# Steering servo for 1/30 trail crawlers

**Who and why**
- Crawler drivers who maintain their own trucks want a tougher micro RC servo, supplied with its horn.
- Light front ends lose grip on climbs, so the servo should also add weight there.
- Volume: 5,000 a year.

**Performance at 6 V**
- Stall torque 0.145 N m, drawing no more than 5.76 W.
- 60 degrees in 0.06 s or less, unloaded.
- Travel 90 degrees each way from neutral.
- Steady pull at the steering link: 0.55 kg.
- No more than 2 degrees of free play at the link.
- Wheels often jam against rocks; a held stall must not burn the servo out.

**Size and mass**
- 10 to 15 g complete.
- Case at most 17 mm long, reaching at most 4.5 mm in front of the output axis.
- At most 28 mm high, horn included.

**What it must fit**
- The truck's flat mounting face lies 4 mm behind the output axis and keeps the servo from turning.
- One fixing hole, 1.4 mm, parallel to the output: 8.2 mm along the case from the output and 6.35 mm behind it.
- 28-tooth, 3 mm output spline, so that spare horns fit.
- Steering link: M1.4 thread, 7.8 mm from the output axis.
- Receiver: 5 to 6 V; pulses of 0.5 to 2.5 ms, neutral at 1.5 ms; keyed three-way plug, 1.25 mm pitch. The lead leaves from the underside.

**Use and repair**
- Dust, grit and occasional splashes; no immersion.
- Owners pay for their own repairs: horn and gears must be replaceable with hand tools, without soldering.

**Cost**
- Factory cost aim: USD 25. Processes and suppliers are open.

---

## What the torque and speed leave open

Stall torque acts at 7.8 mm, so the link sees 0.145 / 0.0078 = 18.6 N. The steady pull is 0.55 × 9.81 = 5.4 N, or 0.042 N m.

The front limit of 4.5 mm and the mounting face at 4 mm leave 8.5 mm of width. An 8 mm motor in an 8.05 mm bore would leave walls of 0.22 mm. I take a 7 x 8.5 mm coreless motor and a case 8 mm wide, which gives walls of 0.475 mm.

The motor runs at 50,000 rpm and gives 1.1 mN m/A. With winding, bridge and shunt in series it would stall at 6 / 6.25 = 0.96 A. That alone takes 5.76 W, and the logic adds up to 0.06 W. So the controller caps the motor at 0.93 A, or 1.02 mN m, which leaves 2% for errors in the shunt's reading. At an assumed 55% gear efficiency, the torque then needs a ratio of about 258; 250 would give only 0.141 N m. The speed target, 167 rpm, allows 300 at most. I take 260.2:1, which favours speed but leaves only 1% of torque margin.

## Fitting 260:1 beside a motor

| Choice | Taken | Set aside, and why |
|---|---|---|
| Motor | Upright beside the output | Lying down: needs a crown gear, set axially, at 50,000 rpm |
| Meshes | Five | Four: about 4:1 each. A 10:40 last mesh at module 0.2 has a wheel of 8 mm pitch diameter, with no room for walls in 8.5 mm |
| Axes | Last three meshes share two axes, 3.8 mm apart | A straight row: 2.04 + 3.36 + 3 × 3.8 = 16.8 mm between end axes, before wheels and walls |
| Case | Brass | Aluminium: the case falls from an estimated 8.1 g to 2.6 g and the servo to about 6.5 g, under the 10 g wanted |
| Case process | Milling | Zinc die casting: three moulds for 5,000 a year, and the seats still need cutting |
| Output bearings | Bronze bushes | Ball bearings: dearer, and those that fit would be near their static rating at stall (estimate) |

The meshes are 9:25, 10:46, 11:40, 17:34 and 10:28. Modules rise from 0.12 to 0.2 and face widths from about 0.5 to 2.25 mm as the torque grows. Gears 2 and 4 turn on one long pin, gear 1 on a short pin, and gear 3 loose on the output spindle. Motor and output axes end up 7.2 mm apart.

The motor pinion would overlap gear 2's wheel in plan, so it starts 0.2 mm above that wheel.

## The output carries the shock

At stall, bush friction aside, the last mesh carries 0.145 / 0.0028 = 52 N tangentially, or 57 N along the flank at 25 degrees. The bushes are 7.55 mm apart between centres. Gear 3 also loads the spindle, but less; that is left out here. With link and mesh pulling the same way, and the link's pull taken at its seating face, the upper one takes (57 × 5.0 + 18.6 × 15.5) / 7.55 = 76 N. Over 3 x 1.3 mm of bearing length that is 19 MPa.

The spindle is most stressed just below the output gear, where it is 1.685 mm across. With link and mesh opposed, the lower bush takes 39 N, so the stress is 39 × 3.6 / 0.47 = about 300 MPa. Even with its 0.3 mm fillet, that corner sees about 430 MPa. Hardened stainless 420 yields at some 1,200 MPa, so one stall leaves it straight; fatigue from repeated stalls, here and at the tooth roots, has still to be worked out.

Firmware is to stop the travel at 90 degrees. A lug on the output gear meets the ends of a groove in the cover at 100 degrees.

## Pins that cannot walk out

Each pin is bonded in the deck, which is only 0.65 mm thick over the motor. Stall could crack the long pin's bond, so the motor's front stops the pin below and a blind seat in the cover stops it above.

The cover has to find both pins blind. The output shaft centres it, and a raised key on the body sets its angle. The pins then enter through funnels.

## Surviving a jammed wheel

The winding bears about 0.3 A for good: 0.3² × 5.7 = 0.5 W. That gives 0.3 × 0.0011 × 260.2 × 0.55 = 0.047 N m, or 6.1 N at the link. Full stall puts 0.93² × 5.7 = 4.9 W into it. The controller is to read motor current in a 0.15 ohm shunt, cap it at 0.93 A, allow half a second of stall, hold 0.3 A, and let go after 5 s without movement.

A hollow potentiometer sits directly on the spindle under the output, so no extra mesh adds play to the position signal.

## Making the pieces

| Piece | Material | Process, and what it asks |
|---|---|---|
| Middle body, gear cover, bottom cover | Brass C360 | Milled; locating seats cut in one holding, 0.8 mm corners in most pockets |
| Gears 1 to 4 | Stainless 420 | Metal injection moulded, wheel and pinion in one; bore drilled, hardened, ends ground |
| Output shaft | Stainless 420 | Moulded with gear, lug and spline; tapped, hardened, journals and flat ground |
| Horn | Aluminium 7075-T6 | Milled, relieved, broached, anodised |
| Board | FR4 | Etched, reflowed |
| Grommet | NBR | Moulded |
| Insulating film | PET | Die cut |

Our hobs start at module 0.3. At that size the 10:46 mesh alone would need 8.4 mm centres, more than the distance from motor to output. Moulding allows the fine teeth and saves joining wheel to pinion.

Bought parts are the motor with its pinion, potentiometer, two bushes, two hardened pins, screws, lead, plug and heat-shrink sleeve.

## Lead and wires

The flat three-wire lead passes through a grommet in the floor, below the output. Its 0.75 mm slit squeezes the 0.95 mm wires. A sleeve bonded to the lead bears on the grommet when pulled, which spares the solder joints. Two short wires join motor and board, over an insulating film on the brass floor.

## Closing it, and opening it again

1. Press in the bushes, bond the pins, then the motor.
2. Stack gears 2, 1, 3 and 4 with grease, and pass the output shaft through gear 3.
3. Lower the gear cover. Turn the stack over and fit the potentiometer.
4. Thread the lead's bare end through bottom cover, grommet and sleeve. Solder lead and motor wires to the loose board. Glue it to its ledge, then solder the potentiometer's legs and the motor's tags.
5. Slide the bottom cover up the lead, and drive two M1 x 11 screws into the gear cover.
6. Test, then fit the horn at neutral.

For a gear repair, the owner removes the horn and both case screws and lifts the gear cover. Gear 2's wheel lifts past the motor pinion once a tooth gap faces it. The soldered parts stay in the body. On refitting, the flat on the output shaft must line up with the potentiometer's rotor.

## Check against the brief

| Target | Verdict |
|---|---|
| 0.145 N m at stall | Cold, to be tested: 0.146 calculated at 55% efficiency, a margin of 1% that a 2% error in the shunt's reading can use up. Missed once the winding is some 12 K warmer, as its resistance then keeps the current under 0.92 A: the ratio must rise or the resistance fall |
| 5.76 W | To be tested: 6 × (0.93 × 1.02 + 0.01) = 5.75 W calculated at worst, with the shunt's error and 10 mA for the logic; the cap depends on firmware still to be written |
| 60 degrees in 0.06 s | To be tested: 0.052 s at rated motor speed, which leaves 0.008 s for a run-up not yet calculated |
| 90 degrees each way | Met by the mechanism, with hard stops at 100; the firmware that stops it at 90 is still to be written |
| 0.55 kg steady pull | To be tested: 6.1 N calculated against 5.4 N; the 5 s cut-off must spare a horn that holds its place |
| Held stall | To be tested; it depends on firmware still to be written |
| 2 degrees of play | Missed at the worst tolerances: about 1.5 as drawn, up to 2.5 (estimates). The final test sorts out servos over 2, but not gears that owners fit later, so the bore bands must narrow |
| 10 to 15 g | 12 g estimated; to be weighed |
| 17 mm long, 4.5 mm in front | Met: 15.2 and 4 mm |
| 28 mm high | Met: 25.4 mm, from bulge to link boss |
| Mount, spline, link, plug, lead | Met as drawn: face at 4 mm, 1.4 mm hole at 8.2 and 6.35 mm, 28 teeth on 2.96 mm, M1.4 at 7.8 mm, keyed 1.25 mm plug, lead through the floor; the spline's fit is to be tried with spare horns |
| Receiver pulses, 5 to 6 V | To be tested; the logic is to run on a regulated 3.3 V, and the pulses depend on the same firmware |
| Dust and splash | To be tested: the seams have no gasket, the upper bush relies on grease, and the grommet leaves small gaps between the wires. Seams and wires need a sealant, which the model lacks |
| Horn and gears replaceable | Met for the horn, gears 1 to 4 and the output shaft; missed for the motor's pinion, which comes only with the bonded and soldered motor. Question to the buyer, to be answered before release: may this one gear be left to a workshop? If not, the motor needs a clamp and spring contacts instead of glue and solder, which cost room and money. Where they fit beside motor and board has still to be worked out, and the model has neither |
| 5,000 a year | Processes chosen for it; capacity to be confirmed |
| USD 25 | Not costed until quotes are in; served by bushes, one-piece moulded gears and a case without casting moulds |

**Weak spots still open**
- There is no clutch or horn saver. A blow of some 40 N at the link of a powered horn would yield teeth (estimate). A horn saver must be added, or the buyer asked before release whether spare gears will do.
- The motor constants need measuring on a sample.
- Drilled gear bores may scatter by 0.07 to 0.09 mm, against bands of 0.03 to 0.035 mm. Gears outside the bands are rejected, which costs yield, so lapping must be tried. Pins and spindles are graded to each batch, and spare gears must match them.
- Motor, board and potentiometer are glued and soldered, so replacing them is bench work.

design.py (build123d, millimetres) builds the pieces and their assembly, and ends with product, the parts list, where each made piece names the folder of its shop programs.

FILE: design.py
"""Brass-cased micro steering servo with a 28-tooth aluminium horn."""
import functools
import math

from build123d import *


# ---- Case. x runs from the output axis toward the motor; the ear is at the back.
CASE_L, CASE_W, CORNER_R = 15.2, 8, 0.6
LEFT, RIGHT = -CASE_W / 2, CASE_L - CASE_W / 2
BOTTOM_H, BODY_H = 3, 6.3
EDGE_R, BREAK = 0.25, 0.1  # rounded outer edges; chamfer at seams and mouths
ROOT_R = 0.25  # blend at the foot of terraces and collar, the smallest cutter corner
TOOL_R = 0.8  # inside corners of pockets
PILOT_H, PILOT_PLAY = 0.35, 0.01  # spigot that locates the gear cover
LIP_H, LIP_PLAY, LIP_END = 0.4, 0.03, 2.6  # lip that locates the bottom cover
LEAD_IN = 0.3

# Gear cover, heights above its seam
LOW_DECK, MID_DECK, TOP_DECK = 4.3, 6.05, 7.55
MID_NOSE, MID_NOSE_R = (5.6, 0.2), 1.8
TOP_NOSE, TOP_NOSE_R = (4, 0), 1.45
COLLAR_D, COLLAR_H = 4.7, 0.6
EAR_AT, EAR_R, EAR_FLANK, EAR_HOLE, EAR_SINK_D = (8.2, 6.35), 1.35, 22, 1.4, 1.7
EAR_T = 1.6

# Bottom cover
UNDER_R = 0.2  # round the underside
BULGE_H, BULGE_INSET, BULGE_R = 1.05, 0.25, 1
BULGE_FRONT_X, BULGE_TIP = 6.25, (4.3, -0.4)
BULGE_BACK = [(RIGHT - BULGE_INSET, 0.9), (8.2, 2.8), (4.9, 2.8)]  # clears the rear screw
FLOOR_T, TAIL_FLOOR, WELL_R = 0.5, 0.4, 2.2

# Case screws M1 x 11 on a diagonal: the front head is sunk, the rear one lies beside the bulge
SCREW_D, SCREW_PITCH, SCREW_L, SCREW_HEAD_D, SCREW_HEAD_H, SCREW_SLOT = 1, 0.25, 11, 1.6, 0.5, 0.25
FRONT_INSET, REAR_INSET, SCREW_CLEAR, SCREW_SINK_D, SCREW_SINK = 1.2, 0.9, 1.1, 1.75, 0.55
SCREW_TAP_DEPTH, SCREW_DRILL_DEPTH = 2.75, 3.5
SCREWS = [(LEFT + FRONT_INSET, FRONT_INSET - CASE_W / 2), (RIGHT - REAR_INSET, CASE_W / 2 - REAR_INSET)]

# ---- Gear train, 260.2:1: module, pinion teeth, wheel teeth, pinion shift, backlash off the pinion and off the wheel
MESHES = [
    (0.12, 9, 25, 0.3, 0, 0.03),  # motor to gear 1
    (0.12, 10, 46, 0.35, 0, 0.03),  # gear 1 to gear 2
    (0.15, 11, 40, 0.4, 0, 0.025),  # gear 2 to gear 3
    (0.15, 17, 34, 0.45, 0.015, 0),  # gear 3 to gear 4
    (0.2, 10, 28, 0.3, 0.01, 0),  # gear 4 to the output
]
MAIN_CENTRES = 3.8  # of the last three meshes; the wheels' shift makes up the difference
PRESSURE_ANGLE, ROOT_CLEARANCE = 25, 0.03
PINION_ADDENDUM, WHEEL_ADDENDUM, ROOT_FILLET = 0.9, 1.05, 0.35  # in modules
CENTRES = [m * (z1 + z2) / 2 for m, z1, z2, *_ in MESHES[:2]] + [MAIN_CENTRES] * 3
RATIO = math.prod(z2 / z1 for _, z1, z2, *_ in MESHES)
GEAR_1_INDEX = 1  # teeth by which gear 1 is turned on, so that the motor's pinion lets the wheel of gear 2 pass
LONG_PIN_D, LONG_PIN_L, LONG_PIN_POINT, LONG_BORE = 0.78, 7.25, 0.2, 0.794  # gears and cover take the 1/32 inch drill
SHORT_PIN_D, SHORT_PIN_L, SHORT_PIN_POINT, SHORT_BORE = 0.48, 3.25, 0.15, 0.5
PIN_GLUE, PIN_FUNNEL = 0.02, 0.5  # pins are bonded in the deck, and slide into the cover through a funnel so much wider
SPINDLE_D, SPINDLE_PLAY, BUSH_PLAY = 1.7, 0.015, 0.01  # gear 3 and the bushes run on ground journals
BORE_BANDS, SEAT_BAND = {1: 0.03, 2: 0.03, 3: 0.035, 4: 0.03}, 0.02  # over size at most: bores of the gears; seats of the pins
END_PLAY = 0.08  # of each stack: gear 1; gears 2 and 4; gear 3 and the output
UNIT_GAP = 0.03  # between the fixed and the moving part of a bought unit
# Compound gears: bore, then from and to above the gear deck for wheel, pinion and hub
GEARS = {
    1: (SHORT_BORE, (0.78, 1.28), (0.05, 0.78), (0, 1.38)),
    2: (LONG_BORE, (0.1, 0.55), (0.55, 1.6), (0, 1.65)),
    3: (SPINDLE_D, (0.7, 1.5), (1.5, 3.1), (0.7, 3.1)),
    4: (LONG_BORE, (1.65, 2.95), (2.95, 5.37), (1.65, 5.42)),
}
HUB_STEP, THRUST_BOSS_D, BORE_CHAMFER = 0.015, 1.6, 0.08  # hubs stay under the pinion's root; the boss keeps a fast wheel off the case
OUTPUT_GEAR = (3.1, 5.35)
MOTOR_PINION = (0.75, 1.33)  # stays above the wheel of gear 2

# Coreless motor, 7 x 8.5 with its brushes in a cap behind that, 0.46 mN m per root watt
MOTOR_AT, MOTOR_D, MOTOR_L, MOTOR_SHAFT_D = (7.2, 0), 7, 8.5, 0.6
MOTOR_CAP_D, MOTOR_CAP_H = 4, 1
MOTOR_NOSE_D, MOTOR_NOSE_H, NOSE_PLAY = 2, 0.5, 0.01  # the nose centres it in the deck
MOTOR_TAG_Y, MOTOR_TAG, MOTOR_TAG_Z = (-0.1, 0.9), (0.6, 0.5, 0.15), 0.4  # on its side, above the can's rear end
DECK_T, GLUE_PLAY = 0.65, 0.05
VOLTS, MOTOR_OHMS, MOTOR_RPM, MOTOR_NM_PER_A = 6, 5.7, 50000, 0.0011
FEED_OHMS, SHUNT_OHMS = 0.4, 0.15  # bridge and wires; current sense
EFFICIENCY = 0.55  # five greased stages at nine tenths each, and the output's bushes
NM_PER_A = MOTOR_NM_PER_A * RATIO * EFFICIENCY  # at the output
CAP_AMPS, LOGIC_AMPS = 0.93, 0.01  # the controller's limit for the motor; the logic's own draw at most
STALL_AMPS = min(CAP_AMPS, VOLTS / (MOTOR_OHMS + FEED_OHMS + SHUNT_OHMS))
HOLD_AMPS = 0.3  # half a watt in the winding, which it bears for good
STALL = STALL_AMPS * NM_PER_A


def polar(r, angle, origin=(0, 0)):
    return (origin[0] + r * math.cos(math.radians(angle)), origin[1] + r * math.sin(math.radians(angle)))


def bearing_to(a, b):
    return math.degrees(math.atan2(b[1] - a[1], b[0] - a[0]))


OUTPUT_AT, LONG_PIN_AT = (0, 0), (MAIN_CENTRES, 0)
SPAN = math.dist(LONG_PIN_AT, MOTOR_AT)
ZIGZAG = math.degrees(math.acos((SPAN**2 + CENTRES[1] ** 2 - CENTRES[0] ** 2) / (2 * SPAN * CENTRES[1])))
SHORT_PIN_AT = polar(CENTRES[1], bearing_to(LONG_PIN_AT, MOTOR_AT) + ZIGZAG, LONG_PIN_AT)
AXES = [MOTOR_AT, SHORT_PIN_AT, LONG_PIN_AT, OUTPUT_AT, LONG_PIN_AT, OUTPUT_AT]

# Bronze bushes of the output: bore, outside, length; each is pressed against a shoulder in a reamed seat
UPPER_BUSH, UPPER_WAY_D = (3, 4, 1.5), 3.3
LOWER_BUSH, LOWER_WAY_D = (1.5, 3, 1.5), 2.4
BUSH_GRIP, BUSH_SUNK, SHOULDER_T = 0.015, 0.05, 0.3
UPPER_SEAT_Z = TOP_DECK + COLLAR_H - SHOULDER_T - UPPER_BUSH[2]

# Gear room in the cover: three pockets, each round a group of circles, and their depths
ROOM_R = 3.15
GEAR_ROOMS = [
    ([(OUTPUT_AT, ROOM_R), ((7.9, -1.5), 1.7), ((7.9, 1.7), 1.7), (SHORT_PIN_AT, 1.66)], PILOT_H + GEARS[1][3][1] + END_PLAY),
    ([(OUTPUT_AT, ROOM_R), (LONG_PIN_AT, 2.7)], PILOT_H + OUTPUT_GEAR[0] + END_PLAY),
    ([(OUTPUT_AT, ROOM_R), (LONG_PIN_AT, 1.33)], PILOT_H + GEARS[4][3][1] + END_PLAY),
]
ROOF_Z = GEAR_ROOMS[2][1]
PIN_ROOM, PIN_HOLE_DEPTH = 0.05, 1.2  # over each pin in the cover, which keeps it down in the deck; of its hole in the body
# Gear pins: place, diameter, and the bore, mouth and end of the seat in the cover
PINS = [(LONG_PIN_AT, LONG_PIN_D, LONG_BORE, ROOF_Z, PILOT_H - DECK_T + LONG_PIN_L + PIN_ROOM),
        (SHORT_PIN_AT, SHORT_PIN_D, SHORT_BORE, GEAR_ROOMS[0][1], PILOT_H - DECK_T + SHORT_PIN_L + PIN_ROOM)]
REST_R, REST_BORE, REST_CUT = 2.4, 3.3, 0.4  # C-shaped rest of gear 3, open toward gear 2
KEY_X, KEY_H = 8.3, 1.3  # the spigot's raised end clocks the cover before the pins reach it
# End stop: a lug on the output gear runs in a groove of the cover
STOP_ANGLE, LUG_AT_R, LUG_R, LUG_PLAY, LUG_H, STOP_GROOVE_H = 100, 2.3, 0.8, 0.05, 0.55, 0.6
BLANK_PITCHES = 4  # gaps left uncut under the lug

# Board and potentiometer in the body, heights above its lower face
BAY_X, BAY_W, BAY_CORNER, BAY_WALL = -3.6, 7.2, 3.1, 0.35  # BAY_CORNER: from the output axis to the slant at the screw; BAY_WALL: to the motor
BOARD_T, BOARD_PLAY, LEDGE_W = 0.8, 0.1, 0.35  # ledge and lip keep to the board's rim, clear of its pads and parts
BOARD_Z = LIP_H + BOARD_PLAY  # it is glued to its ledge, clear of the bottom cover's lip
LOWER_SEAT_Z = BODY_H + PILOT_H - BUSH_SUNK - LOWER_BUSH[2]
POT_D, POT_H, POT_PLAY = 5, 1.8, 0.05
POT_Z = LOWER_SEAT_Z - SHOULDER_T - POT_H
POT_TAB_W, POT_TAB_Y, POT_ROTOR_D, POT_LEG_D = 3.4, 2.85, 2.6, 0.25
POT_FLOOR, POT_OPENING, POT_FLOAT = 0.2, 1.9, 0.15  # the housing's rim under the rotor; the rotor's room at each end
POT_LEAF, POT_SLOT, POT_PRELOAD, POT_GRIP = 0.25, (0.2, 1.5), 0.03, 0.02  # the rotor's flat is a leaf that presses on the spindle
POT_MID = 90  # at mid-travel the rotor's flat faces the legs
WIRE_PITCH, LEAD_PAD_PITCH, WIRE_HOLE = 1, 1.2, 0.45
POT_LEGS = [(k * WIRE_PITCH, 2.45) for k in (-1, 0, 1)]
LEAD_EXIT = (-0.4, 0)
LEAD_PADS = [(LEAD_EXIT[0], k * LEAD_PAD_PITCH) for k in (1, 0, -1)]  # ground, supply, pulse
MOTOR_PADS = [(1.97, 2.55), (2.9, 2.25)]
LEAD_D, MOTOR_WIRE_D = 0.95, 0.35
SLOT_L, SLOT_W, GROMMET_LIP, GROMMET_IN, GROMMET_OUT = 4.2, 2.2, 0.3, 0.5, 0.3
LEAD_GRIP = 0.75  # the grommet's slit is a fifth narrower than the wires
SLEEVE_T, SLEEVE_H = 0.3, 1  # shrunk and bonded on the lead; it bears on the grommet when the lead is pulled
FILM, FILM_X, FILM_R = (2.2, 4.4, 0.1), 2.5, 0.5  # on the floor under the motor's tags
PLUG = (4, 5.5, 3.2)  # three-way plug, 1.25 mm pitch
PLUG_PITCH, PLUG_AT, PLUG_HEADING = 1.25, (-27, 20), 128
LEAD_LIE = [((-7, 0), 180, 0), ((-11.2, 1), 155, 15), ((-14.8, 3.9), 133, 35), ((-21.7, 13), PLUG_HEADING, 40)]  # place, heading, twist

# Output shaft, heights above the gear's underside
SPLINE_TEETH, SPLINE_TIP_D, SPLINE_ROOT_D, SPLINE_LAND = 28, 2.96, 2.66, 0.05  # 28-tooth servo spline
SPLINE_TAPER = (0.015, -0.03)  # over the socket's size at foot and top: the horn starts freely, and its screw draws it tight
SOCKET_PILOT_D, SOCKET_RELIEF_D, SOCKET_RELIEF_H = 2.65, 3.1, 0.7  # the broach runs out into the relief, where its chips fall off
SHOULDER_D, SPLINE_FROM, SHAFT_TOP, SHAFT_NOSE_D, SHAFT_NOSE_H = 3.8, 4.8, 7.65, 2.55, 0.35
SHOULDER_Z = UPPER_SEAT_Z - END_PLAY - PILOT_H - OUTPUT_GEAR[0]  # a pull lifts it against the upper bush; a push rests on gear 3
SPINDLE_L, SPINDLE_FILLET, SPINDLE_CONE, FLAT_L, FLAT_DEPTH = 6.45, 0.3, 0.4, 1.7, 0.3
FILLET_ROOM = 0.25  # chamfer in gear 3

# Horn, heights above the hub's underside
HORN_ANGLE, HORN_REACH, HORN_GAP = 32, 7.8, 0.2
HUB_D, HUB_H, HUB_CHAMFER, ARM_T = 5.4, 5.4, 0.2, 2.3
BOSS_D, BOSS_H = 2.6, 1.3
HORN_SINK_D, HORN_SINK = 2.7, 1.5
HORN_SCREW_D, HORN_SCREW_PITCH, HORN_SCREW_HEAD_D, HORN_SCREW_HEAD_H, HORN_SCREW_KEY = 1.4, 0.3, 2.2, 1.25, 1.3
HORN_SCREW_L, HORN_SCREW_CLEAR, SHAFT_TAP_DEPTH, SHAFT_DRILL_DEPTH = 4, 1.5, 3.4, 4.1
TRAVEL = 180

Z_BOTTOM = 3.9
Z_BODY = Z_BOTTOM + BOTTOM_H
Z_COVER = Z_BODY + BODY_H
Z_DECK = Z_COVER + PILOT_H
Z_MOTOR = Z_DECK - DECK_T
Z_BOARD = Z_BODY + BOARD_Z
Z_SHAFT = Z_DECK + OUTPUT_GEAR[0]
Z_HORN = Z_COVER + TOP_DECK + COLLAR_H + HORN_GAP
HORN_SOCKET = Z_SHAFT + SHAFT_TOP - Z_HORN
SOCKET_SPLINE_H = HORN_SOCKET - SOCKET_RELIEF_H

UP = (Align.CENTER, Align.CENTER, Align.MIN)
DOWN = (Align.CENTER, Align.CENTER, Align.MAX)


# ---------------------------------------------------------------- outlines
def belt_round(circles):
    """The outline of a belt laid round circles that are listed anticlockwise."""
    spans = []
    for (a, ra), (b, rb) in zip(circles, circles[1:] + circles[:1]):
        normal = bearing_to(a, b) - math.degrees(math.acos((ra - rb) / math.dist(a, b)))
        spans.append((polar(ra, normal, a), polar(rb, normal, b), normal))
    with BuildSketch() as sketch:
        with BuildLine():
            for k, (centre, r) in enumerate(circles):
                before, after = spans[k - 1], spans[k]
                ThreePointArc(before[1], polar(r, before[2] + (after[2] - before[2]) % 360 / 2, centre), after[0])
                Line(after[0], after[1])
        make_face()
    return sketch.sketch


def case_plan():
    with BuildSketch() as plan:
        with Locations(((LEFT + RIGHT) / 2, 0)):
            RectangleRounded(CASE_L, CASE_W, CORNER_R)
    return plan.sketch


def terrace_plan(nose, nose_r):
    """A terrace keeps the case's left corners, and runs from a circle round the output to its nose."""
    x, y = LEFT + CORNER_R, CASE_W / 2 - CORNER_R
    flank = [bearing_to(OUTPUT_AT, nose) + side * math.degrees(math.acos((CASE_W / 2 - nose_r) / math.hypot(*nose))) for side in (-1, 1)]
    with BuildSketch() as plan:
        with BuildLine():
            ThreePointArc(polar(CORNER_R, 90, (x, y)), polar(CORNER_R, 135, (x, y)), (LEFT, y))
            Line((LEFT, y), (LEFT, -y))
            ThreePointArc((LEFT, -y), polar(CORNER_R, 225, (x, -y)), (x, -CASE_W / 2))
            for side, normal in zip((-1, 1), flank):
                Line((x, side * CASE_W / 2), (0, side * CASE_W / 2))
                ThreePointArc((0, side * CASE_W / 2), polar(CASE_W / 2, (normal + side * 90) / 2), polar(CASE_W / 2, normal))
                Line(polar(CASE_W / 2, normal), polar(nose_r, normal, nose))
            ThreePointArc(polar(nose_r, flank[0], nose), polar(nose_r, 0, nose), polar(nose_r, flank[1], nose))
        make_face()
    return plan.sketch


def eared_plan():
    """The case's outline with the mounting ear, whose right flank blends into the rear corner."""
    left, right = 180 - EAR_FLANK, EAR_FLANK  # normals of the flanks
    corner = (RIGHT - CORNER_R, CASE_W / 2 - CORNER_R)
    beyond = lambda p, normal: math.dist(p, EAR_AT) * math.cos(math.radians(bearing_to(EAR_AT, p) - normal)) - EAR_R
    meet = right + math.degrees(math.acos((TOOL_R - beyond(corner, right)) / (TOOL_R + CORNER_R)))
    right_blend = polar(TOOL_R + CORNER_R, meet, corner)
    past = polar(EAR_R + TOOL_R, left, EAR_AT)
    left_blend = (past[0] - (past[1] - CASE_W / 2 - TOOL_R) * math.tan(math.radians(EAR_FLANK)), CASE_W / 2 + TOOL_R)
    arc = lambda centre, r, a, b: ThreePointArc(*[polar(r, angle, centre) for angle in (a, (a + b) / 2, b)])
    with BuildSketch() as plan:
        add(case_plan())
        with BuildLine():
            blend_1 = arc(right_blend, -TOOL_R, meet, right)
            tip = arc(EAR_AT, EAR_R, right, left)
            blend_2 = arc(left_blend, -TOOL_R, left, 90)
            Line(blend_1 @ 1, tip @ 0)
            Line(tip @ 1, blend_2 @ 0)
            Polyline(blend_2 @ 1, (left_blend[0], corner[1]), corner, blend_1 @ 0)
        make_face()
    return plan.sketch


def bulge_plan():
    front = BULGE_INSET - CASE_W / 2
    with BuildSketch() as plan:
        Polygon((BULGE_FRONT_X, front), (RIGHT - BULGE_INSET, front), *BULGE_BACK, BULGE_TIP, align=None)
        fillet(plan.vertices(), BULGE_R)
    return plan.sketch


def bay_plan(inset=0, end=MOTOR_AT[0]):
    """The board's bay, which ends at x = end or short of the motor; its slanted corner clears a screw and clocks the board."""
    x, y, slant = BAY_X + inset, BAY_W / 2 - inset, (BAY_CORNER - inset) * math.sqrt(2)
    with BuildSketch() as plan:
        Polygon((x, -slant - x), (y - slant, -y), (end, -y), (end, y), (x, y), align=None)
        with Locations(MOTOR_AT):
            Circle((MOTOR_D + GLUE_PLAY) / 2 + BAY_WALL + inset, mode=Mode.SUBTRACT)
        fillet(plan.vertices(), TOOL_R)
    return plan.sketch


def channel_plan():
    """The bottom cover's room, from the lead to the motor."""
    with BuildSketch() as plan:
        add(bay_plan(LEDGE_W, LIP_END))
        RectangleRounded(MOTOR_AT[0], BAY_W - 2 * LEDGE_W, TOOL_R, align=(Align.MIN, Align.CENTER))
    return plan.sketch


def pot_plan(play=0):
    with BuildSketch() as plan:
        Circle(POT_D / 2 + play)
        RectangleRounded(POT_TAB_W + 2 * play, POT_TAB_Y + play, TOOL_R + play, align=(Align.CENTER, Align.MIN))
    return plan.sketch


def rest_plan():
    with BuildSketch() as plan:
        Circle(REST_R)
        split(bisect_by=Plane.YZ.offset(REST_CUT), keep=Keep.BOTTOM)
    return plan.sketch


def spigot_plan():
    return belt_round([(centre, r - PILOT_PLAY) for centre, r in GEAR_ROOMS[0][0]])


def key_plan():
    with BuildSketch() as plan:
        add(spigot_plan())
        split(bisect_by=Plane.YZ.offset(KEY_X), keep=Keep.TOP)
    return plan.sketch


def stop_groove_plan():
    half = STOP_ANGLE - math.degrees(LUG_PLAY / LUG_AT_R)
    with BuildSketch() as plan:
        with BuildLine(mode=Mode.PRIVATE) as way:
            CenterArc(OUTPUT_AT, LUG_AT_R, 180 - half, 2 * half)
        SlotArc(way.line.edge(), 2 * (LUG_R + LUG_PLAY))
    return plan.sketch


def film_plan():
    with BuildSketch() as plan:
        RectangleRounded(*FILM[:2], FILM_R)
    return plan.sketch


def slot_plan(grow=0):
    with BuildSketch() as plan:
        with Locations(LEAD_EXIT):
            SlotOverall(SLOT_L + 2 * grow, SLOT_W + 2 * grow, rotation=90)
    return plan.sketch


def arm_plan():
    return belt_round([(OUTPUT_AT, HUB_D / 2), ((HORN_REACH, 0), BOSS_D / 2)])


def spline_points(over=0, turn=0):
    """Straight-flanked serration, so much over its size, with a tooth at the angle turn."""
    tip, root, pitch = (SPLINE_TIP_D + over) / 2, (SPLINE_ROOT_D + over) / 2, 360 / SPLINE_TEETH
    land = math.degrees(SPLINE_LAND / SPLINE_TIP_D)
    tooth = [(root, land - pitch / 2), (tip, -land), (tip, land), (root, pitch / 2 - land)]
    return [polar(r, turn + angle + k * pitch) for k in range(SPLINE_TEETH) for r, angle in tooth]


def involute(angle):
    return math.tan(angle) - angle


def mesh_teeth(mesh):
    """For pinion and wheel: module, teeth, tooth thickness, root radius and tip radius."""
    module, z1, z2, shift, thin_1, thin_2 = MESHES[mesh]
    pressure, centres = math.radians(PRESSURE_ANGLE), CENTRES[mesh]
    working = math.acos(module * (z1 + z2) / 2 * math.cos(pressure) / centres)
    wheel_shift = (involute(working) - involute(pressure)) * (z1 + z2) / 2 / math.tan(pressure) - shift
    tip_1, tip_2 = module * (z1 / 2 + shift + PINION_ADDENDUM), module * (z2 / 2 + wheel_shift + WHEEL_ADDENDUM)
    thickness = lambda x: module * (math.pi / 2 + 2 * x * math.tan(pressure))
    return ((module, z1, thickness(shift) - thin_1, centres - tip_2 - ROOT_CLEARANCE, tip_1),
            (module, z2, thickness(wheel_shift) - thin_2, centres - tip_1 - ROOT_CLEARANCE, tip_2))


def toothed_plan(module, teeth, thickness, root, tip):
    """Involute spur teeth, with a tooth on +x; below the base circle the flanks are radial."""
    pressure = math.radians(PRESSURE_ANGLE)
    base = module * teeth / 2 * math.cos(pressure)
    half_gap = lambda r: 180 / teeth - math.degrees(thickness / (module * teeth) + involute(pressure) - involute(math.acos(min(1, base / r))))
    top = tip + ROOT_CLEARANCE
    radii = [root + (top - root) * k / 8 for k in range(9)]
    with BuildSketch(mode=Mode.PRIVATE) as gap:
        with BuildLine():
            flanks = [Spline(*[polar(r, side * half_gap(r)) for r in radii]) for side in (-1, 1)]
            floor = Line(flanks[0] @ 0, flanks[1] @ 0)
            ThreePointArc(flanks[0] @ 1, (top, 0), flanks[1] @ 1)
        make_face()
        fillet(gap.vertices().group_by(Axis.X)[0], min(ROOT_FILLET * module, floor.length / 2.1))
    with BuildSketch() as plan:
        Circle(tip)
        with PolarLocations(0, teeth, 180 / teeth):
            add(gap.sketch, mode=Mode.SUBTRACT)
    return plan.sketch


def pinion_plan(mesh):
    return toothed_plan(*mesh_teeth(mesh)[0])


def wheel_plan(mesh):
    return toothed_plan(*mesh_teeth(mesh)[1])


def prism(plan, z0, z1):
    with BuildPart() as part:
        extrude(Pos(0, 0, z0) * plan, amount=z1 - z0, dir=(0, 0, 1))
    return part.part


def level_edges(builder, z):
    """The edges that lie in the plane at height z."""
    return ShapeList(e for e in builder.edges() if all(abs((e @ t).Z - z) < 1e-5 for t in (0, 0.4, 1)))


def rim(builder, z, centre, d):
    """The circular edge of a hole or boss."""
    return ShapeList(e for e in level_edges(builder, z).filter_by(GeomType.CIRCLE)
                     if abs(e.radius - d / 2) < 1e-5 and math.dist(tuple(e.arc_center)[:2], centre) < 1e-5)


def drilled(d, depth):
    """A blind hole with its 118 degree point, along +z from the origin; without depth, a funnel."""
    with BuildPart() as hole:
        with BuildSketch(Plane.XZ):
            Polygon((0, -BREAK), (d / 2, -BREAK), (d / 2, depth), (0, depth + d / 2 / math.tan(math.radians(59))), align=None)
        revolve(axis=Axis.Z)
    return hole.part


# ---------------------------------------------------------------- case
def deck(plan, z0, z1):
    with BuildPart() as part:
        add(prism(plan, z0, z1))
        fillet(level_edges(part, z1), EDGE_R)
    return part.part


def foot_blend(plan, below, z):
    """The blend round the foot of an upright outline, where it stands on the flat of the deck below."""
    with BuildSketch() as flat:
        add(below)
        offset(amount=-EDGE_R)
    with BuildPart() as blend:
        with Locations((0, 0, z)):
            Box(2 * CASE_L, 2 * CASE_L, ROOT_R, align=DOWN)
        add(prism(plan, z, z + 2 * ROOT_R))
        fillet(level_edges(blend, z).filter_by(lambda e: e.length < CASE_L + 1), ROOT_R)
        add(prism(flat.sketch, z - ROOT_R, z + 2 * ROOT_R), mode=Mode.INTERSECT)
    return blend.part


@functools.cache
def make_gear_cover():
    mid, top = terrace_plan(MID_NOSE, MID_NOSE_R), terrace_plan(TOP_NOSE, TOP_NOSE_R)
    with BuildPart() as cover:
        add(prism(case_plan(), 0, LOW_DECK - EAR_T))
        chamfer(level_edges(cover, 0), BREAK)
        add(deck(eared_plan(), LOW_DECK - EAR_T, LOW_DECK))
        add(deck(mid, LOW_DECK - 2 * EDGE_R, MID_DECK))
        add(deck(top, MID_DECK - 2 * EDGE_R, TOP_DECK))
        add(foot_blend(mid, eared_plan(), LOW_DECK))
        add(foot_blend(top, mid, MID_DECK))
        with Locations((0, 0, TOP_DECK)):
            Cylinder(COLLAR_D / 2, COLLAR_H, align=UP)
        fillet(rim(cover, TOP_DECK, OUTPUT_AT, COLLAR_D), ROOT_R)
        chamfer(rim(cover, TOP_DECK + COLLAR_H, OUTPUT_AT, COLLAR_D), BREAK)
        with Locations((*EAR_AT, LOW_DECK)):
            CounterSinkHole(EAR_HOLE / 2, EAR_SINK_D / 2, EAR_T, 90)
        # gear room, stop groove, bush seat, pin seats and screw holes
        for circles, depth in GEAR_ROOMS:
            extrude(belt_round(circles), amount=depth, dir=(0, 0, 1), mode=Mode.SUBTRACT)
        add(prism(stop_groove_plan(), ROOF_Z, ROOF_Z + STOP_GROOVE_H), mode=Mode.SUBTRACT)
        for d, depth in ((UPPER_BUSH[1], UPPER_SEAT_Z + UPPER_BUSH[2]), (UPPER_WAY_D, TOP_DECK + COLLAR_H)):
            Cylinder(d / 2, depth, align=UP, mode=Mode.SUBTRACT)
        with Locations((0, 0, ROOF_Z)):
            add(drilled(UPPER_BUSH[1] + LEAD_IN, 0), mode=Mode.SUBTRACT)
        for at, d, bore, mouth, end in PINS:
            with Locations(at):
                add(drilled(bore, end), mode=Mode.SUBTRACT)
            with Locations((*at, mouth)):
                add(drilled(d + PIN_GLUE + PIN_FUNNEL, 0), mode=Mode.SUBTRACT)
        with Locations(*SCREWS):
            Cylinder(SCREW_D / 2, SCREW_TAP_DEPTH, align=UP, mode=Mode.SUBTRACT)
            add(drilled(SCREW_D - SCREW_PITCH, SCREW_DRILL_DEPTH), mode=Mode.SUBTRACT)
    return cover.part


@functools.cache
def make_middle_body():
    top = BODY_H + PILOT_H
    with BuildPart() as body:
        add(prism(case_plan(), 0, BODY_H))
        chamfer(level_edges(body, 0) + level_edges(body, BODY_H), BREAK)
        # the gear deck is the spigot for the cover
        add(prism(spigot_plan(), BODY_H, top))
        chamfer(level_edges(body, top), BREAK)
        add(prism(key_plan(), BODY_H, top + KEY_H))
        chamfer(level_edges(body, top + KEY_H), LEAD_IN)
        add(prism(rest_plan(), top, top + GEARS[3][3][0]))
        for plan, depth in ((bay_plan(), BOARD_Z + BOARD_T), (bay_plan(LEDGE_W), POT_Z), (pot_plan(POT_PLAY), POT_Z + POT_H)):
            extrude(plan, amount=depth, dir=(0, 0, 1), mode=Mode.SUBTRACT)
        for d, z in ((LOWER_WAY_D, 0), (LOWER_BUSH[1], LOWER_SEAT_Z), (REST_BORE, top)):
            with Locations((0, 0, z)):
                Cylinder(d / 2, BODY_H, align=UP, mode=Mode.SUBTRACT)
        with Locations((0, 0, top)):
            add(drilled(REST_BORE, 0), rotation=(180, 0, 0), mode=Mode.SUBTRACT)
        with Locations(MOTOR_AT):
            Cylinder((MOTOR_D + GLUE_PLAY) / 2, top - DECK_T, align=UP, mode=Mode.SUBTRACT)
            Cylinder(MOTOR_NOSE_D / 2, top, align=UP, mode=Mode.SUBTRACT)
        chamfer(rim(body, 0, MOTOR_AT, MOTOR_D + GLUE_PLAY), BREAK)
        for at, d, *_ in PINS:
            with Locations((*at, top)):
                add(drilled(d + PIN_GLUE, PIN_HOLE_DEPTH), rotation=(180, 0, 0), mode=Mode.SUBTRACT)
                Cone(0, d / 2 + BREAK, d / 2 + BREAK, align=DOWN, mode=Mode.SUBTRACT)
        with Locations(*SCREWS):
            Cylinder(SCREW_CLEAR / 2, BODY_H, align=UP, mode=Mode.SUBTRACT)
    return body.part


@functools.cache
def make_bottom_cover():
    top = BOTTOM_H + LIP_H
    with BuildPart() as cover:
        add(prism(case_plan(), 0, BOTTOM_H))
        chamfer(level_edges(cover, BOTTOM_H), BREAK)
        fillet(level_edges(cover, 0), UNDER_R)
        add(prism(bulge_plan(), -BULGE_H, 0))
        fillet(level_edges(cover, -BULGE_H), EDGE_R)
        # the lip locates in the body and backs up the board
        add(prism(bay_plan(LIP_PLAY, LIP_END), BOTTOM_H, top))
        chamfer(level_edges(cover, top), BREAK)
        add(prism(channel_plan(), FLOOR_T, top), mode=Mode.SUBTRACT)
        with Locations((*MOTOR_AT, BOTTOM_H)):
            Hole((MOTOR_D + GLUE_PLAY) / 2, BOTTOM_H - TAIL_FLOOR)
            Hole(WELL_R, BOTTOM_H + BULGE_H - TAIL_FLOOR)
        add(prism(slot_plan(), 0, FLOOR_T), mode=Mode.SUBTRACT)
        with Locations(*SCREWS):
            Cylinder(SCREW_CLEAR / 2, BOTTOM_H, align=UP, mode=Mode.SUBTRACT)
        with Locations(SCREWS[0]):
            Cylinder(SCREW_SINK_D / 2, SCREW_SINK, align=UP, mode=Mode.SUBTRACT)
    return cover.part


# ---------------------------------------------------------------- output
@functools.cache
def make_horn():
    tip = (HORN_REACH, 0)
    with BuildPart() as horn:
        add(prism(arm_plan(), HUB_H - ARM_T, HUB_H))
        chamfer(level_edges(horn, HUB_H) + level_edges(horn, HUB_H - ARM_T), BREAK)
        Cylinder(HUB_D / 2, HUB_H - BREAK, align=UP)
        chamfer(rim(horn, 0, OUTPUT_AT, HUB_D), HUB_CHAMFER)
        with Locations((*tip, HUB_H - 2 * BREAK)):
            Cylinder(BOSS_D / 2, BOSS_H + 2 * BREAK, align=UP)
        chamfer(rim(horn, HUB_H + BOSS_H, tip, BOSS_D), BREAK)
        with Locations((*tip, HUB_H + BOSS_H)):
            CounterSinkHole(HORN_SCREW_D / 2, HORN_SCREW_D / 2 + BREAK, BOSS_H + ARM_T, 90)  # thread M1.4 for the link's ball
        with Locations((0, 0, HUB_H)):
            CounterBoreHole(HORN_SCREW_CLEAR / 2, HORN_SINK_D / 2, HORN_SINK)
        chamfer(rim(horn, HUB_H, OUTPUT_AT, HORN_SINK_D), BREAK)
        # spline socket with a lead-in and a relief
        Cylinder(SOCKET_PILOT_D / 2, HORN_SOCKET, align=UP, mode=Mode.SUBTRACT)
        with Locations((0, 0, HORN_SOCKET)):
            Cylinder(SOCKET_RELIEF_D / 2, SOCKET_RELIEF_H, align=DOWN, mode=Mode.SUBTRACT)
        with BuildSketch():
            Polygon(*spline_points(), align=None)
        extrude(amount=SOCKET_SPLINE_H, mode=Mode.SUBTRACT)
        Cone(SPLINE_TIP_D / 2 + BREAK, SPLINE_TIP_D / 2 - 2 * BREAK, 3 * BREAK, align=UP, mode=Mode.SUBTRACT)
    return horn.part


def spindle_profile(stock=0):
    """Radius and height along the spindle: the fillet under the gear, the seat of gear 3, a cone, and the lower journal."""
    seat, journal = (d / 2 + stock for d in (SPINDLE_D - SPINDLE_PLAY, LOWER_BUSH[0] - BUSH_PLAY))
    cone = BREAK - OUTPUT_GEAR[0]
    blend = [polar(SPINDLE_FILLET, angle, (seat + SPINDLE_FILLET, -SPINDLE_FILLET)) for angle in range(90, 181, 15)]
    return blend, [blend[-1], (seat, cone + SPINDLE_CONE), (journal, cone), (journal, -SPINDLE_L)]


def output_blank(stock=0):
    """Gear, stop lug, journals and spline in one piece, as at neutral; stock is left on journals and flat for grinding."""
    face, (*_, teeth, _, _, tip) = OUTPUT_GEAR[1] - OUTPUT_GEAR[0], mesh_teeth(4)[1]
    blank, (blend, shank) = BLANK_PITCHES * 180 / teeth, spindle_profile(stock)
    with BuildPart() as shaft:
        add(prism(wheel_plan(4), 0, face))
        with BuildSketch():
            Circle(tip + BREAK / 2)
            Polygon(OUTPUT_AT, *[polar(2 * tip, 180 + side * blank) for side in (-1, 1)], align=None, mode=Mode.INTERSECT)
        extrude(amount=face)
        with BuildSketch(Plane.XY.offset(face)):
            with Locations((-LUG_AT_R, 0)):
                Circle(LUG_R)
            Circle(tip + BREAK / 2, mode=Mode.INTERSECT)
        extrude(amount=LUG_H)
        Cylinder(SHOULDER_D / 2, SHOULDER_Z, align=UP)
        Cylinder((UPPER_BUSH[0] - BUSH_PLAY) / 2 + stock, SPLINE_FROM, align=UP)
        for z, over in zip((SPLINE_FROM, SHAFT_TOP - SHAFT_NOSE_H), SPLINE_TAPER):
            with BuildSketch(Plane.XY.offset(z)):
                Polygon(*spline_points(over, HORN_ANGLE), align=None)
        loft(ruled=True)
        Cylinder(SHAFT_NOSE_D / 2, SHAFT_TOP, align=UP)
        with BuildSketch(Plane.XZ):
            with BuildLine():
                ThreePointArc(*blend[::3])
                Polyline(*shank, (0, -SPINDLE_L), (0, 0), blend[0])
            make_face()
        revolve(axis=Axis.Z)
        chamfer(level_edges(shaft, SHAFT_TOP), BREAK)
        # the flat turns the potentiometer, and holds it at mid-travel in neutral
        with Locations((0, 0, -SPINDLE_L)), PolarLocations(LOWER_BUSH[0] / 2 - FLAT_DEPTH + stock, 1, POT_MID):
            Box(SPINDLE_D, 2 * SPINDLE_D, FLAT_L, align=(Align.MIN, Align.CENTER, Align.MIN), mode=Mode.SUBTRACT)
        chamfer(level_edges(shaft, -SPINDLE_L), 2 * BREAK)
    return shaft.part


@functools.cache
def make_output_shaft():
    with BuildPart() as shaft:
        add(output_blank())
        with Locations((0, 0, SHAFT_TOP)):
            Hole(HORN_SCREW_D / 2, SHAFT_TAP_DEPTH)
            add(drilled(HORN_SCREW_D - HORN_SCREW_PITCH, SHAFT_DRILL_DEPTH), rotation=(180, 0, 0), mode=Mode.SUBTRACT)
    return shaft.part


# ---------------------------------------------------------------- gears
# The teeth are finer than a hob cuts, so each gear is one piece of moulded steel powder
# The bores are too fine to ream or grind: they are drilled to size after sintering, and pins and spindles are graded to each hardened batch
def gear_blank(n, bore):
    """Wheel, pinion and thrust hub, from z = 0 at the hub's lower end."""
    _, wheel, pinion, hub = GEARS[n]
    *_, root, _ = mesh_teeth(n)[0]
    boss = (wheel[0], hub[1]) if pinion < wheel else (hub[0], wheel[1])
    with BuildPart() as gear:
        with Locations((0, 0, boss[0] - hub[0])):
            Cylinder(THRUST_BOSS_D / 2, boss[1] - boss[0], align=UP)
        Cylinder(root - HUB_STEP, hub[1] - hub[0], align=UP)
        add([prism(plan, z0 - hub[0], z1 - hub[0]) for plan, (z0, z1) in ((wheel_plan(n - 1), wheel), (pinion_plan(n), pinion))])
        Cylinder(bore / 2, hub[1] - hub[0], align=UP, mode=Mode.SUBTRACT)
    return gear.part


def bore_chamfers(n):
    """At the lower and the upper end; gear 3 makes room for the spindle's fillet."""
    return BORE_CHAMFER, FILLET_ROOM if n == 3 else BORE_CHAMFER


def compound_gear(n):
    bore, *_, hub = GEARS[n]
    with BuildPart() as gear:
        add(gear_blank(n, bore))
        for z, size in zip((0, hub[1] - hub[0]), bore_chamfers(n)):
            chamfer(rim(gear, z, (0, 0), bore), size)
    return gear.part


def make_gear_1():
    return compound_gear(1)


def make_gear_2():
    return compound_gear(2)


def make_gear_3():
    return compound_gear(3)


def make_gear_4():
    return compound_gear(4)


# ---------------------------------------------------------------- board and soft parts
def make_board():
    with BuildPart() as board:
        add(prism(bay_plan(BOARD_PLAY), 0, BOARD_T))
        with Locations(*POT_LEGS, *LEAD_PADS, *MOTOR_PADS):
            Hole(WIRE_HOLE / 2)
    return board.part


def lead_slot(width):
    with BuildSketch() as plan:
        with Locations(LEAD_EXIT):
            SlotCenterToCenter(2 * WIRE_PITCH, width, rotation=90)
    return plan.sketch


def make_grommet():
    with BuildPart() as grommet:
        add(prism(slot_plan(GROMMET_LIP), -GROMMET_OUT, 0))
        add(prism(slot_plan(), 0, FLOOR_T))
        add(prism(slot_plan(GROMMET_LIP), FLOOR_T, FLOOR_T + GROMMET_IN))
        chamfer(level_edges(grommet, -GROMMET_OUT), 2 * BREAK)
        add(prism(lead_slot(LEAD_GRIP), -GROMMET_OUT, FLOOR_T + GROMMET_IN), mode=Mode.SUBTRACT)
    return grommet.part


def make_insulating_film():
    with BuildPart() as film:
        add(prism(film_plan(), 0, FILM[2]))
    return film.part


# ---------------------------------------------------------------- bought parts
def make_motor_can():
    with BuildPart() as can:
        Cylinder(MOTOR_D / 2, MOTOR_L, align=DOWN)
        fillet(level_edges(can, 0), LEAD_IN)
        Cylinder((MOTOR_NOSE_D - NOSE_PLAY) / 2, MOTOR_NOSE_H, align=UP)
        chamfer(level_edges(can, MOTOR_NOSE_H), BREAK)
        with Locations((0, 0, -MOTOR_L)):
            Cylinder(MOTOR_CAP_D / 2, MOTOR_CAP_H, align=DOWN)
        with Locations(*[(2 * BREAK - MOTOR_D / 2, y, MOTOR_TAG_Z - MOTOR_L) for y in MOTOR_TAG_Y]):
            Box(*MOTOR_TAG, align=(Align.MAX, Align.CENTER, Align.CENTER))
        with Locations((0, 0, MOTOR_NOSE_H)):
            Hole((MOTOR_SHAFT_D + UNIT_GAP) / 2, MOTOR_L + MOTOR_CAP_H)
    return can.part


def make_motor_rotor():
    with BuildPart() as rotor:
        Cylinder(MOTOR_SHAFT_D / 2, DECK_T + MOTOR_PINION[1], align=UP)
        Cylinder(MOTOR_SHAFT_D / 2, MOTOR_L, align=DOWN)
        chamfer(rotor.edges().group_by(Axis.Z)[-1], BREAK / 2)
    return rotor.part


def make_motor_pinion():
    """Cut in brass and pressed on by the motor's maker."""
    with BuildPart() as pinion:
        add(prism(pinion_plan(0), 0, MOTOR_PINION[1] - MOTOR_PINION[0]))
        Hole(MOTOR_SHAFT_D / 2)
    return pinion.part


def make_pot_case():
    with BuildPart() as case:
        add(prism(pot_plan(), 0, POT_H))
        with Locations((0, 0, POT_H)):
            CounterBoreHole(POT_OPENING / 2, (POT_ROTOR_D + UNIT_GAP) / 2, POT_H - POT_FLOOR)
        with Locations(*POT_LEGS):
            Cylinder(POT_LEG_D / 2, POT_Z - BOARD_Z + 0.3, align=DOWN)
    return case.part


def make_pot_rotor():
    flat, top = LOWER_BUSH[0] / 2 - FLAT_DEPTH - POT_PRELOAD, POT_H - POT_FLOAT
    with BuildPart() as rotor:
        with BuildSketch(Plane.XY.offset(POT_FLOOR + POT_FLOAT)):
            Circle(POT_ROTOR_D / 2)
            with Locations((flat + POT_LEAF, 0)):
                Rectangle(*POT_SLOT, align=(Align.MIN, Align.CENTER), mode=Mode.SUBTRACT)
        extrude(amount=top - POT_FLOOR - POT_FLOAT)
        with BuildSketch():
            Circle((LOWER_BUSH[0] - BUSH_PLAY - POT_GRIP) / 2)
            split(bisect_by=Plane.YZ.offset(flat), keep=Keep.BOTTOM)
        extrude(amount=POT_H, mode=Mode.SUBTRACT)
    return rotor.part


def bush(bore, outside, length):
    with BuildPart() as part:
        Cylinder((outside + BUSH_GRIP) / 2, length, align=UP)
        Hole(bore / 2)
        chamfer(part.edges().filter_by(GeomType.CIRCLE), BREAK)
    return part.part


def make_upper_bush():
    return bush(*UPPER_BUSH)


def make_lower_bush():
    return bush(*LOWER_BUSH)


def pin(d, length, point):
    with BuildPart() as part:
        Cylinder(d / 2, length, align=UP)
        chamfer(level_edges(part, 0), BREAK / 2)
        chamfer(level_edges(part, length), point)
    return part.part


def make_long_pin():
    return pin(LONG_PIN_D, LONG_PIN_L, LONG_PIN_POINT)


def make_short_pin():
    return pin(SHORT_PIN_D, SHORT_PIN_L, SHORT_PIN_POINT)


def make_lead_sleeve():
    with BuildPart() as sleeve:
        add(prism(lead_slot(LEAD_D + 2 * SLEEVE_T), 0, SLEEVE_H))
        add(prism(lead_slot(LEAD_D), 0, SLEEVE_H), mode=Mode.SUBTRACT)
    return sleeve.part


def screw_blank(d, length, head_d, head_h):
    with BuildPart() as screw:
        Cylinder(head_d / 2, head_h, align=UP)
        Cylinder(d / 2, length, align=DOWN)
        chamfer(level_edges(screw, head_h) + level_edges(screw, -length), BREAK)
    return screw.part


def make_horn_screw():
    with BuildPart() as screw:
        add(screw_blank(HORN_SCREW_D, HORN_SCREW_L, HORN_SCREW_HEAD_D, HORN_SCREW_HEAD_H))
        with BuildSketch(Plane.XY.offset(HORN_SCREW_HEAD_H)):
            RegularPolygon(HORN_SCREW_KEY / 2, 6, major_radius=False)
        extrude(amount=-0.7 * HORN_SCREW_HEAD_H, mode=Mode.SUBTRACT)
    return screw.part


def make_case_screw():
    with BuildPart() as screw:
        add(screw_blank(SCREW_D, SCREW_L, SCREW_HEAD_D, SCREW_HEAD_H))
        with Locations((0, 0, SCREW_HEAD_H)):
            Box(SCREW_HEAD_D, SCREW_SLOT, SCREW_SLOT, align=DOWN, mode=Mode.SUBTRACT)
    return screw.part


def make_plug():
    """Wires enter at x = 0; the contacts open toward +x, and two ribs key it."""
    length, width, height = PLUG
    with BuildPart() as plug:
        Box(length, width, height / 2, align=(Align.MIN, Align.CENTER, Align.MIN))
        Box(length / 5, width, height, align=(Align.MIN, Align.CENTER, Align.MIN))
        with Locations((0, PLUG_PITCH * 1.5, 0), (0, -PLUG_PITCH * 1.5, 0)):
            Box(length, 0.5, height * 0.7, align=(Align.MIN, Align.CENTER, Align.MIN))
        with BuildSketch(Plane.YZ.offset(length)):
            with Locations((0, height / 4)), GridLocations(PLUG_PITCH, 0, 3, 1):
                Rectangle(0.6, 0.6)
        extrude(amount=-length / 2, mode=Mode.SUBTRACT)
    return plug.part


def gear_phases():
    """The angle of rotor, gears 1 to 4 and output at which every tooth faces a gap."""
    phases = [0]
    for k in reversed(range(len(MESHES))):
        _, pinion, wheel, *_ = MESHES[k]
        line, index = bearing_to(AXES[k + 1], AXES[k]), GEAR_1_INDEX if k == 1 else 0
        phases.insert(0, (line + 180 + (180 + 360 * index) / pinion - (phases[0] - line) * wheel / pinion) % 360)
    return phases

if __name__ == "__main__":
    phase = gear_phases()
    turned = lambda k, z: Location((*AXES[k], z), (0, 0, phase[k]))
    case_screw, z_pot, z_upper, z_floor = make_case_screw(), Z_BODY + POT_Z, Z_COVER + UPPER_SEAT_Z, Z_BOTTOM + FLOOR_T
    assembly = Compound(children=[
        Location((0, 0, Z_BODY)) * make_middle_body(),  # Middle body-1
        Location((0, 0, Z_COVER)) * make_gear_cover(),  # Gear cover-1
        Location((0, 0, Z_BOTTOM)) * make_bottom_cover(),  # Bottom cover-1
        *[Location((*at, Z_BOTTOM + sink), (180, 0, 0)) * case_screw for at, sink in zip(SCREWS, (SCREW_SINK, 0))],  # Case screw
        Location((*MOTOR_AT, Z_MOTOR)) * make_motor_can(),  # Motor can-1
        turned(0, Z_MOTOR) * make_motor_rotor(),  # Motor rotor-1
        turned(0, Z_DECK + MOTOR_PINION[0]) * make_motor_pinion(),  # Motor pinion-1
        Location((*SHORT_PIN_AT, Z_MOTOR)) * make_short_pin(),  # Short pin-1
        Location((*LONG_PIN_AT, Z_MOTOR)) * make_long_pin(),  # Long pin-1
        turned(1, Z_DECK + GEARS[1][3][0]) * make_gear_1(),  # Gear 1-1
        turned(2, Z_DECK + GEARS[2][3][0]) * make_gear_2(),  # Gear 2-1
        turned(3, Z_DECK + GEARS[3][3][0]) * make_gear_3(),  # Gear 3-1
        turned(4, Z_DECK + GEARS[4][3][0]) * make_gear_4(),  # Gear 4-1
        turned(5, Z_SHAFT) * make_output_shaft(),  # Output shaft-1
        Location((0, 0, z_upper)) * make_upper_bush(),  # Upper bush-1
        Location((0, 0, Z_BODY + LOWER_SEAT_Z)) * make_lower_bush(),  # Lower bush-1
        Location((0, 0, z_pot)) * make_pot_case(),  # Pot case-1
        Location((0, 0, z_pot), (0, 0, POT_MID)) * make_pot_rotor(),  # Pot rotor-1
        Location((0, 0, Z_BOARD)) * make_board(),  # Board-1
        Location((0, 0, Z_BOTTOM)) * make_grommet(),  # Grommet-1
        Location((0, 0, z_floor + GROMMET_IN)) * make_lead_sleeve(),  # Lead sleeve-1
        Location((FILM_X, 0, z_floor)) * make_insulating_film(),  # Insulating film-1
        Location((0, 0, Z_HORN), (0, 0, HORN_ANGLE)) * make_horn(),  # Horn-1
        Location((0, 0, Z_HORN + HUB_H - HORN_SINK)) * make_horn_screw(),  # Horn screw-1
        Location((*PLUG_AT, 0), (0, 0, PLUG_HEADING)) * make_plug(),  # Plug-1
    ])

    def thread(male, d, pitch, at, z0, z1):
        return {"male": male, "d": d, "pitch": pitch, "from": [*at, z0], "to": [*at, z1]}

    def gauged(at, z, d, band):
        return {"at": [*at, round(z, 2)], "d": round(d, 3), "size": [0, band]}

    def lead(k):
        """One wire of the flat lead: down through the grommet, left under the case, and along the floor to the plug."""
        y, down = (1 - k) * WIRE_PITCH, [0, 0, -1]
        way = [[[*LEAD_PADS[k], Z_BOARD], down], *[[[LEAD_EXIT[0], y, z], down] for z in (z_floor + GROMMET_IN + SLEEVE_H, Z_BOTTOM)]]
        way.append([[LEAD_EXIT[0] - 3.3, y, LEAD_D / 2 + 0.2], [-1, 0, -0.08]])
        for at, heading, twist in LEAD_LIE:
            across, rise = polar(1, twist)
            way.append([[*polar(y * across, heading - 90, at), LEAD_D / 2 + (WIRE_PITCH - y) * rise], [*polar(1, heading), 0]])
        way.append([[*polar(y * PLUG_PITCH, PLUG_HEADING - 90, PLUG_AT), PLUG[2] / 4], [*polar(1, PLUG_HEADING), 0]])
        return {"d": LEAD_D, "finish": "black plastic", "through": [["case", *point] for point in way]}

    def motor_wire(k, colour):
        """From a tag of the motor, across the film and up into the board."""
        tag, pad = (MOTOR_AT[0] - MOTOR_D / 2 - MOTOR_TAG[0] / 2, MOTOR_TAG_Y[k]), MOTOR_PADS[k]
        heading, z, bend = bearing_to(tag, pad), Z_MOTOR - MOTOR_L + MOTOR_TAG_Z, 3.5 * MOTOR_WIRE_D
        along, up = [*polar(1, heading), 0], [0, 0, 1]
        way = [[[*tag, z], along], [[*polar(-bend, heading, pad), z], along], [[*pad, z + bend], up], [[*pad, Z_BOARD], up]]
        return {"d": MOTOR_WIRE_D, "finish": colour, "through": [["case", *point] for point in way]}

    brass = {"material": "brass C360", "finish": "#efe79b polished brass"}  # under a pale gold flash
    steel = {"material": "stainless steel 420", "finish": "steel"}
    motor = "coreless motor 7 x 8.5 with brush cap and 9-tooth pinion, 6 V, 50000 rpm, 5.7 ohm, 1.1 mN m/A"
    pot = "hollow-shaft position potentiometer 5 mm with sprung D-hole, 5k linear, 300 degrees"
    bronze = {"material": "sintered bronze", "finish": "bronze"}
    train = ["rotor", "gear 1", "gear 2", "gear 3", "gear 4", "output"]
    toothed = ["Motor pinion-1", "Gear 1-1", "Gear 2-1", "Gear 3-1", "Gear 4-1", "Output shaft-1"]
    axis_z = [Z_MOTOR, *(Z_DECK + sum(GEARS[n][3]) / 2 for n in GEARS), z_upper]
    above, below = {"from": [0, 0, 1], "travel": 18}, {"from": [0, 0, -1], "travel": 18}
    link_at = [*polar(HORN_REACH, HORN_ANGLE), Z_HORN + HUB_H + BOSS_H]

    product = {
        "name": "Brass micro steering servo with 28-tooth horn",
        "yearly": 5000,
        "pieces": {
            "Middle body": {"folder": "middle_body", **brass},
            "Gear cover": {"folder": "gear_cover", **brass, "threads": [thread(False, SCREW_D, SCREW_PITCH, at, 0, SCREW_TAP_DEPTH) for at in SCREWS]},
            "Bottom cover": {"folder": "bottom_cover", **brass},
            "Horn": {"folder": "horn", "material": "aluminium 7075-T6", "finish": "black anodised"},
            "Output shaft": {"folder": "output_shaft", **steel},
            **{f"Gear {n}": {"folder": f"gear_{n}", **steel} for n in GEARS},
            "Board": {"folder": "board", "material": "FR4", "finish": "green"},
            "Grommet": {"folder": "grommet", "material": "rubber NBR", "finish": "black rubber"},
            "Insulating film": {"folder": "insulating_film", "material": "PET", "finish": "amber plastic"},
            "Motor can": {"bought": motor, "material": "steel, nickel plated", "finish": "nickel", "grams": 1.5},
            "Motor rotor": {"bought": motor, "material": "stainless steel", "finish": "steel", "grams": 0.03},
            "Motor pinion": {"bought": motor, "material": "brass C360", "finish": "brass", "grams": 0.004},
            "Pot case": {"bought": pot, "material": "PBT-GF30", "finish": "black plastic", "grams": 0.08},
            "Pot rotor": {"bought": pot, "material": "acetal (POM)", "finish": "white plastic", "grams": 0.01},
            "Upper bush": {"bought": "oil-filled sintered bronze bush 3 x 4 x 1.5", **bronze, "grams": 0.055},
            "Lower bush": {"bought": "oil-filled sintered bronze bush 1.5 x 3 x 1.5", **bronze, "grams": 0.055},
            "Long pin": {"bought": "hardened and lapped gauge pin 0.78 x 7.25, one end tapered", "material": "bearing steel 100Cr6", "finish": "steel", "grams": 0.027},
            "Short pin": {"bought": "hardened and lapped gauge pin 0.48 x 3.25, one end tapered", "material": "bearing steel 100Cr6", "finish": "steel", "grams": 0.005},
            "Lead sleeve": {"bought": "adhesive-lined heat-shrink sleeve 3:1, 4.8 mm, cut 1 long", "material": "LDPE", "finish": "black plastic", "grams": 0.003},
            "Horn screw": {"bought": "socket cap screw M1.4 x 4, head 2.2, stainless, with locking patch", "material": "stainless steel 304", "finish": "stainless steel", "grams": 0.07,
                           "threads": [thread(True, HORN_SCREW_D, HORN_SCREW_PITCH, (0, 0), 0, -HORN_SCREW_L)]},
            "Case screw": {"bought": "miniature screw M1 x 11, head 1.6, slotted, stainless, with locking patch", "material": "stainless steel 304", "finish": "stainless steel", "grams": 0.07,
                           "threads": [thread(True, SCREW_D, SCREW_PITCH, (0, 0), 0, -SCREW_L)]},
            "Plug": {"bought": "keyed three-way plug, 1.25 mm pitch, 1 A", "material": "PA6", "finish": "white plastic", "grams": 0.06},
        },
        "bodies": {
            "case": ["Middle body-1"],
            "output": ["Output shaft-1", "Horn-1", "Horn screw-1", "Pot rotor-1"],
            **{f"gear {n}": [f"Gear {n}-1"] for n in GEARS},
            "rotor": ["Motor rotor-1", "Motor pinion-1"],
        },
        "joins": [
            ["Motor can-1", "Middle body-1", "glue"],
            ["Pot case-1", "Middle body-1", "glue"],
            ["Pot rotor-1", "Output shaft-1", "press"],
            ["Upper bush-1", "Gear cover-1", "press"],
            ["Lower bush-1", "Middle body-1", "press"],
            ["Long pin-1", "Middle body-1", "glue"],
            ["Short pin-1", "Middle body-1", "glue"],
            ["Board-1", "Middle body-1", "glue"],
            ["Board-1", "Pot case-1", "solder"],
            ["Grommet-1", "Bottom cover-1", "snap"],
            ["Insulating film-1", "Bottom cover-1", "glue"],
        ],
        "joints": [
            {"name": "output", "type": "hinge", "on": "case", "moves": "output", "at": [*OUTPUT_AT, z_upper], "axis": [0, 0, 1], "range": [-TRAVEL / 2, TRAVEL / 2]},
            *[{"name": train[k], "type": "hinge", "on": "case", "moves": train[k], "at": [*AXES[k], axis_z[k]], "axis": [0, 0, 1]} for k in range(5)],
        ],
        "couples": [{"follows": train[k], "drive": train[k + 1], "ratio": -MESHES[k][2] / MESHES[k][1], "between": toothed[k:k + 2]} for k in reversed(range(5))],
        # The winding's heat sets the rated torque. There is no brake: the bridge shorts the motor.
        # Nor is there a clutch: stall takes the tooth roots to 610 MPa at most and the spindle's fillet to 430, under half of yield.
        "drives": [{"joint": "output", "by": ["Motor can-1", "Motor rotor-1"], "rated": HOLD_AMPS * NM_PER_A, "peak": STALL, "speed": MOTOR_RPM * 6 / RATIO, "brake": False}],
        "tools": [{"on": "Horn-1", "at": link_at, "payload_kg": 0.55}],  # the sustained torque, as a pull on the link
        # Supply: 5 to 6 V, 0.94 A at stall, from the receiver through the plug and lead (ground, supply, pulse) to J1.
        # Logic: 3.3 V, under 10 mA, from regulator U3; it feeds controller U1, the bridge's logic and the potentiometer.
        # Motor: bridge U2 (1.8 A) through the holes M1 and two wires. Potentiometer: its own legs in RV1, the wiper to U1's converter.
        # Stall: the motor's current returns through shunt R2, which U1 reads in each drive pulse. U1 caps it at CAP_AMPS, sums the winding's heat from it,
        # allows 2.2 J over what HOLD_AMPS gives (half a second of stall, some 31 K), then holds the current to HOLD_AMPS, and lets go after 5 s without movement.
        # Stop: the class has no stop button, brake or fan. U2's own cut-out guards only against a short.
        # U1 also closes the position loop, keeps 10 degrees short of the end stops and lets go when the pulses end; its firmware is left out
        # The grommet squeezes the lead but slides on it, so that the bottom cover comes off; the sleeve takes a pull off the solder joints.
        "cables": [*[lead(k) for k in range(3)], motor_wire(0, "red plastic"), motor_wire(1, "blue plastic")],
        "order": [
            {"put": ["Middle body-1"]},
            {"put": ["Lower bush-1"], **above},  # both bushes are pressed in on a mandrel that sizes their bores
            {"put": ["Long pin-1", "Short pin-1"], **above},  # with retaining compound, down to an anvil in the motor's bore; a guide plate holds them upright while it cures
            {"put": ["Motor can-1", "Motor rotor-1", "Motor pinion-1"], **below},
            # teeth, bores and thrust faces get a synthetic NLGI 1 grease with molybdenum disulphide
            *[{"put": [copy], **above} for copy in ("Gear 2-1", "Gear 1-1", "Gear 3-1", "Gear 4-1")],
            {"put": ["Output shaft-1"], **above},  # with its lug away from the motor
            {"group": "top", "steps": [{"put": ["Gear cover-1"]}, {"put": ["Upper bush-1"], **below}]},
            {"put": ["@top"], **above},  # the shaft centres it and the key clocks it, before the pins enter
            {"put": ["Pot case-1", "Pot rotor-1"], **below},  # it centres on the spindle before its glue sets
            # On the bench, the lead's bare end is threaded through cover, grommet and sleeve; lead and motor wires are soldered on the loose board's upper side.
            {"group": "bottom", "steps": [{"put": ["Bottom cover-1"]}, {"put": ["Insulating film-1"], **above}, {"put": ["Grommet-1"], **above}]},
            {"group": "amplifier", "steps": [{"put": ["Plug-1"]}, {"put": ["Lead sleeve-1"], **above}, {"put": ["Board-1"], **above}]},
            {"put": ["@amplifier"], **below},  # the potentiometer's legs and the motor's tags are soldered from the open side
            {"put": ["@bottom"], **below},  # it slides up the lead
            {"put": ["Case screw-1", "Case screw-2"], **below},
            {"put": ["Horn-1"], **above},
            {"put": ["Horn screw-1"], **above},
        ],
        "show": [{"move": {"output": angle}, "seconds": seconds} for angle, seconds in ((45, 0.8), (-45, 1.1), (0, 0.7), (90, 1), (-90, 1.6), (0, 1))],
        "tolerances": {
            **{f"Gear {n}": {"features": [gauged((0, 0), (hub[1] - hub[0]) / 2, bore, BORE_BANDS[n])]} for n, (bore, *_, hub) in GEARS.items()},
            "Middle body": {"features": [gauged(at, BODY_H, d + PIN_GLUE, SEAT_BAND) for at, d, *_ in PINS]},
            "Gear cover": {"features": [gauged(at, (mouth + end) / 2, bore, SEAT_BAND) for at, _, bore, mouth, end in PINS]},
        },
        "stands": False,
        "mounted": ["Gear cover-1"],
        "part_of": "1/30 scale model crawler",
        "spec": {
            "grams": 12,
            "volts": VOLTS,
            "watts": VOLTS * (STALL_AMPS + LOGIC_AMPS),
            "loads": [{"joint": "output", "newton_metres": STALL}],
        },
    }
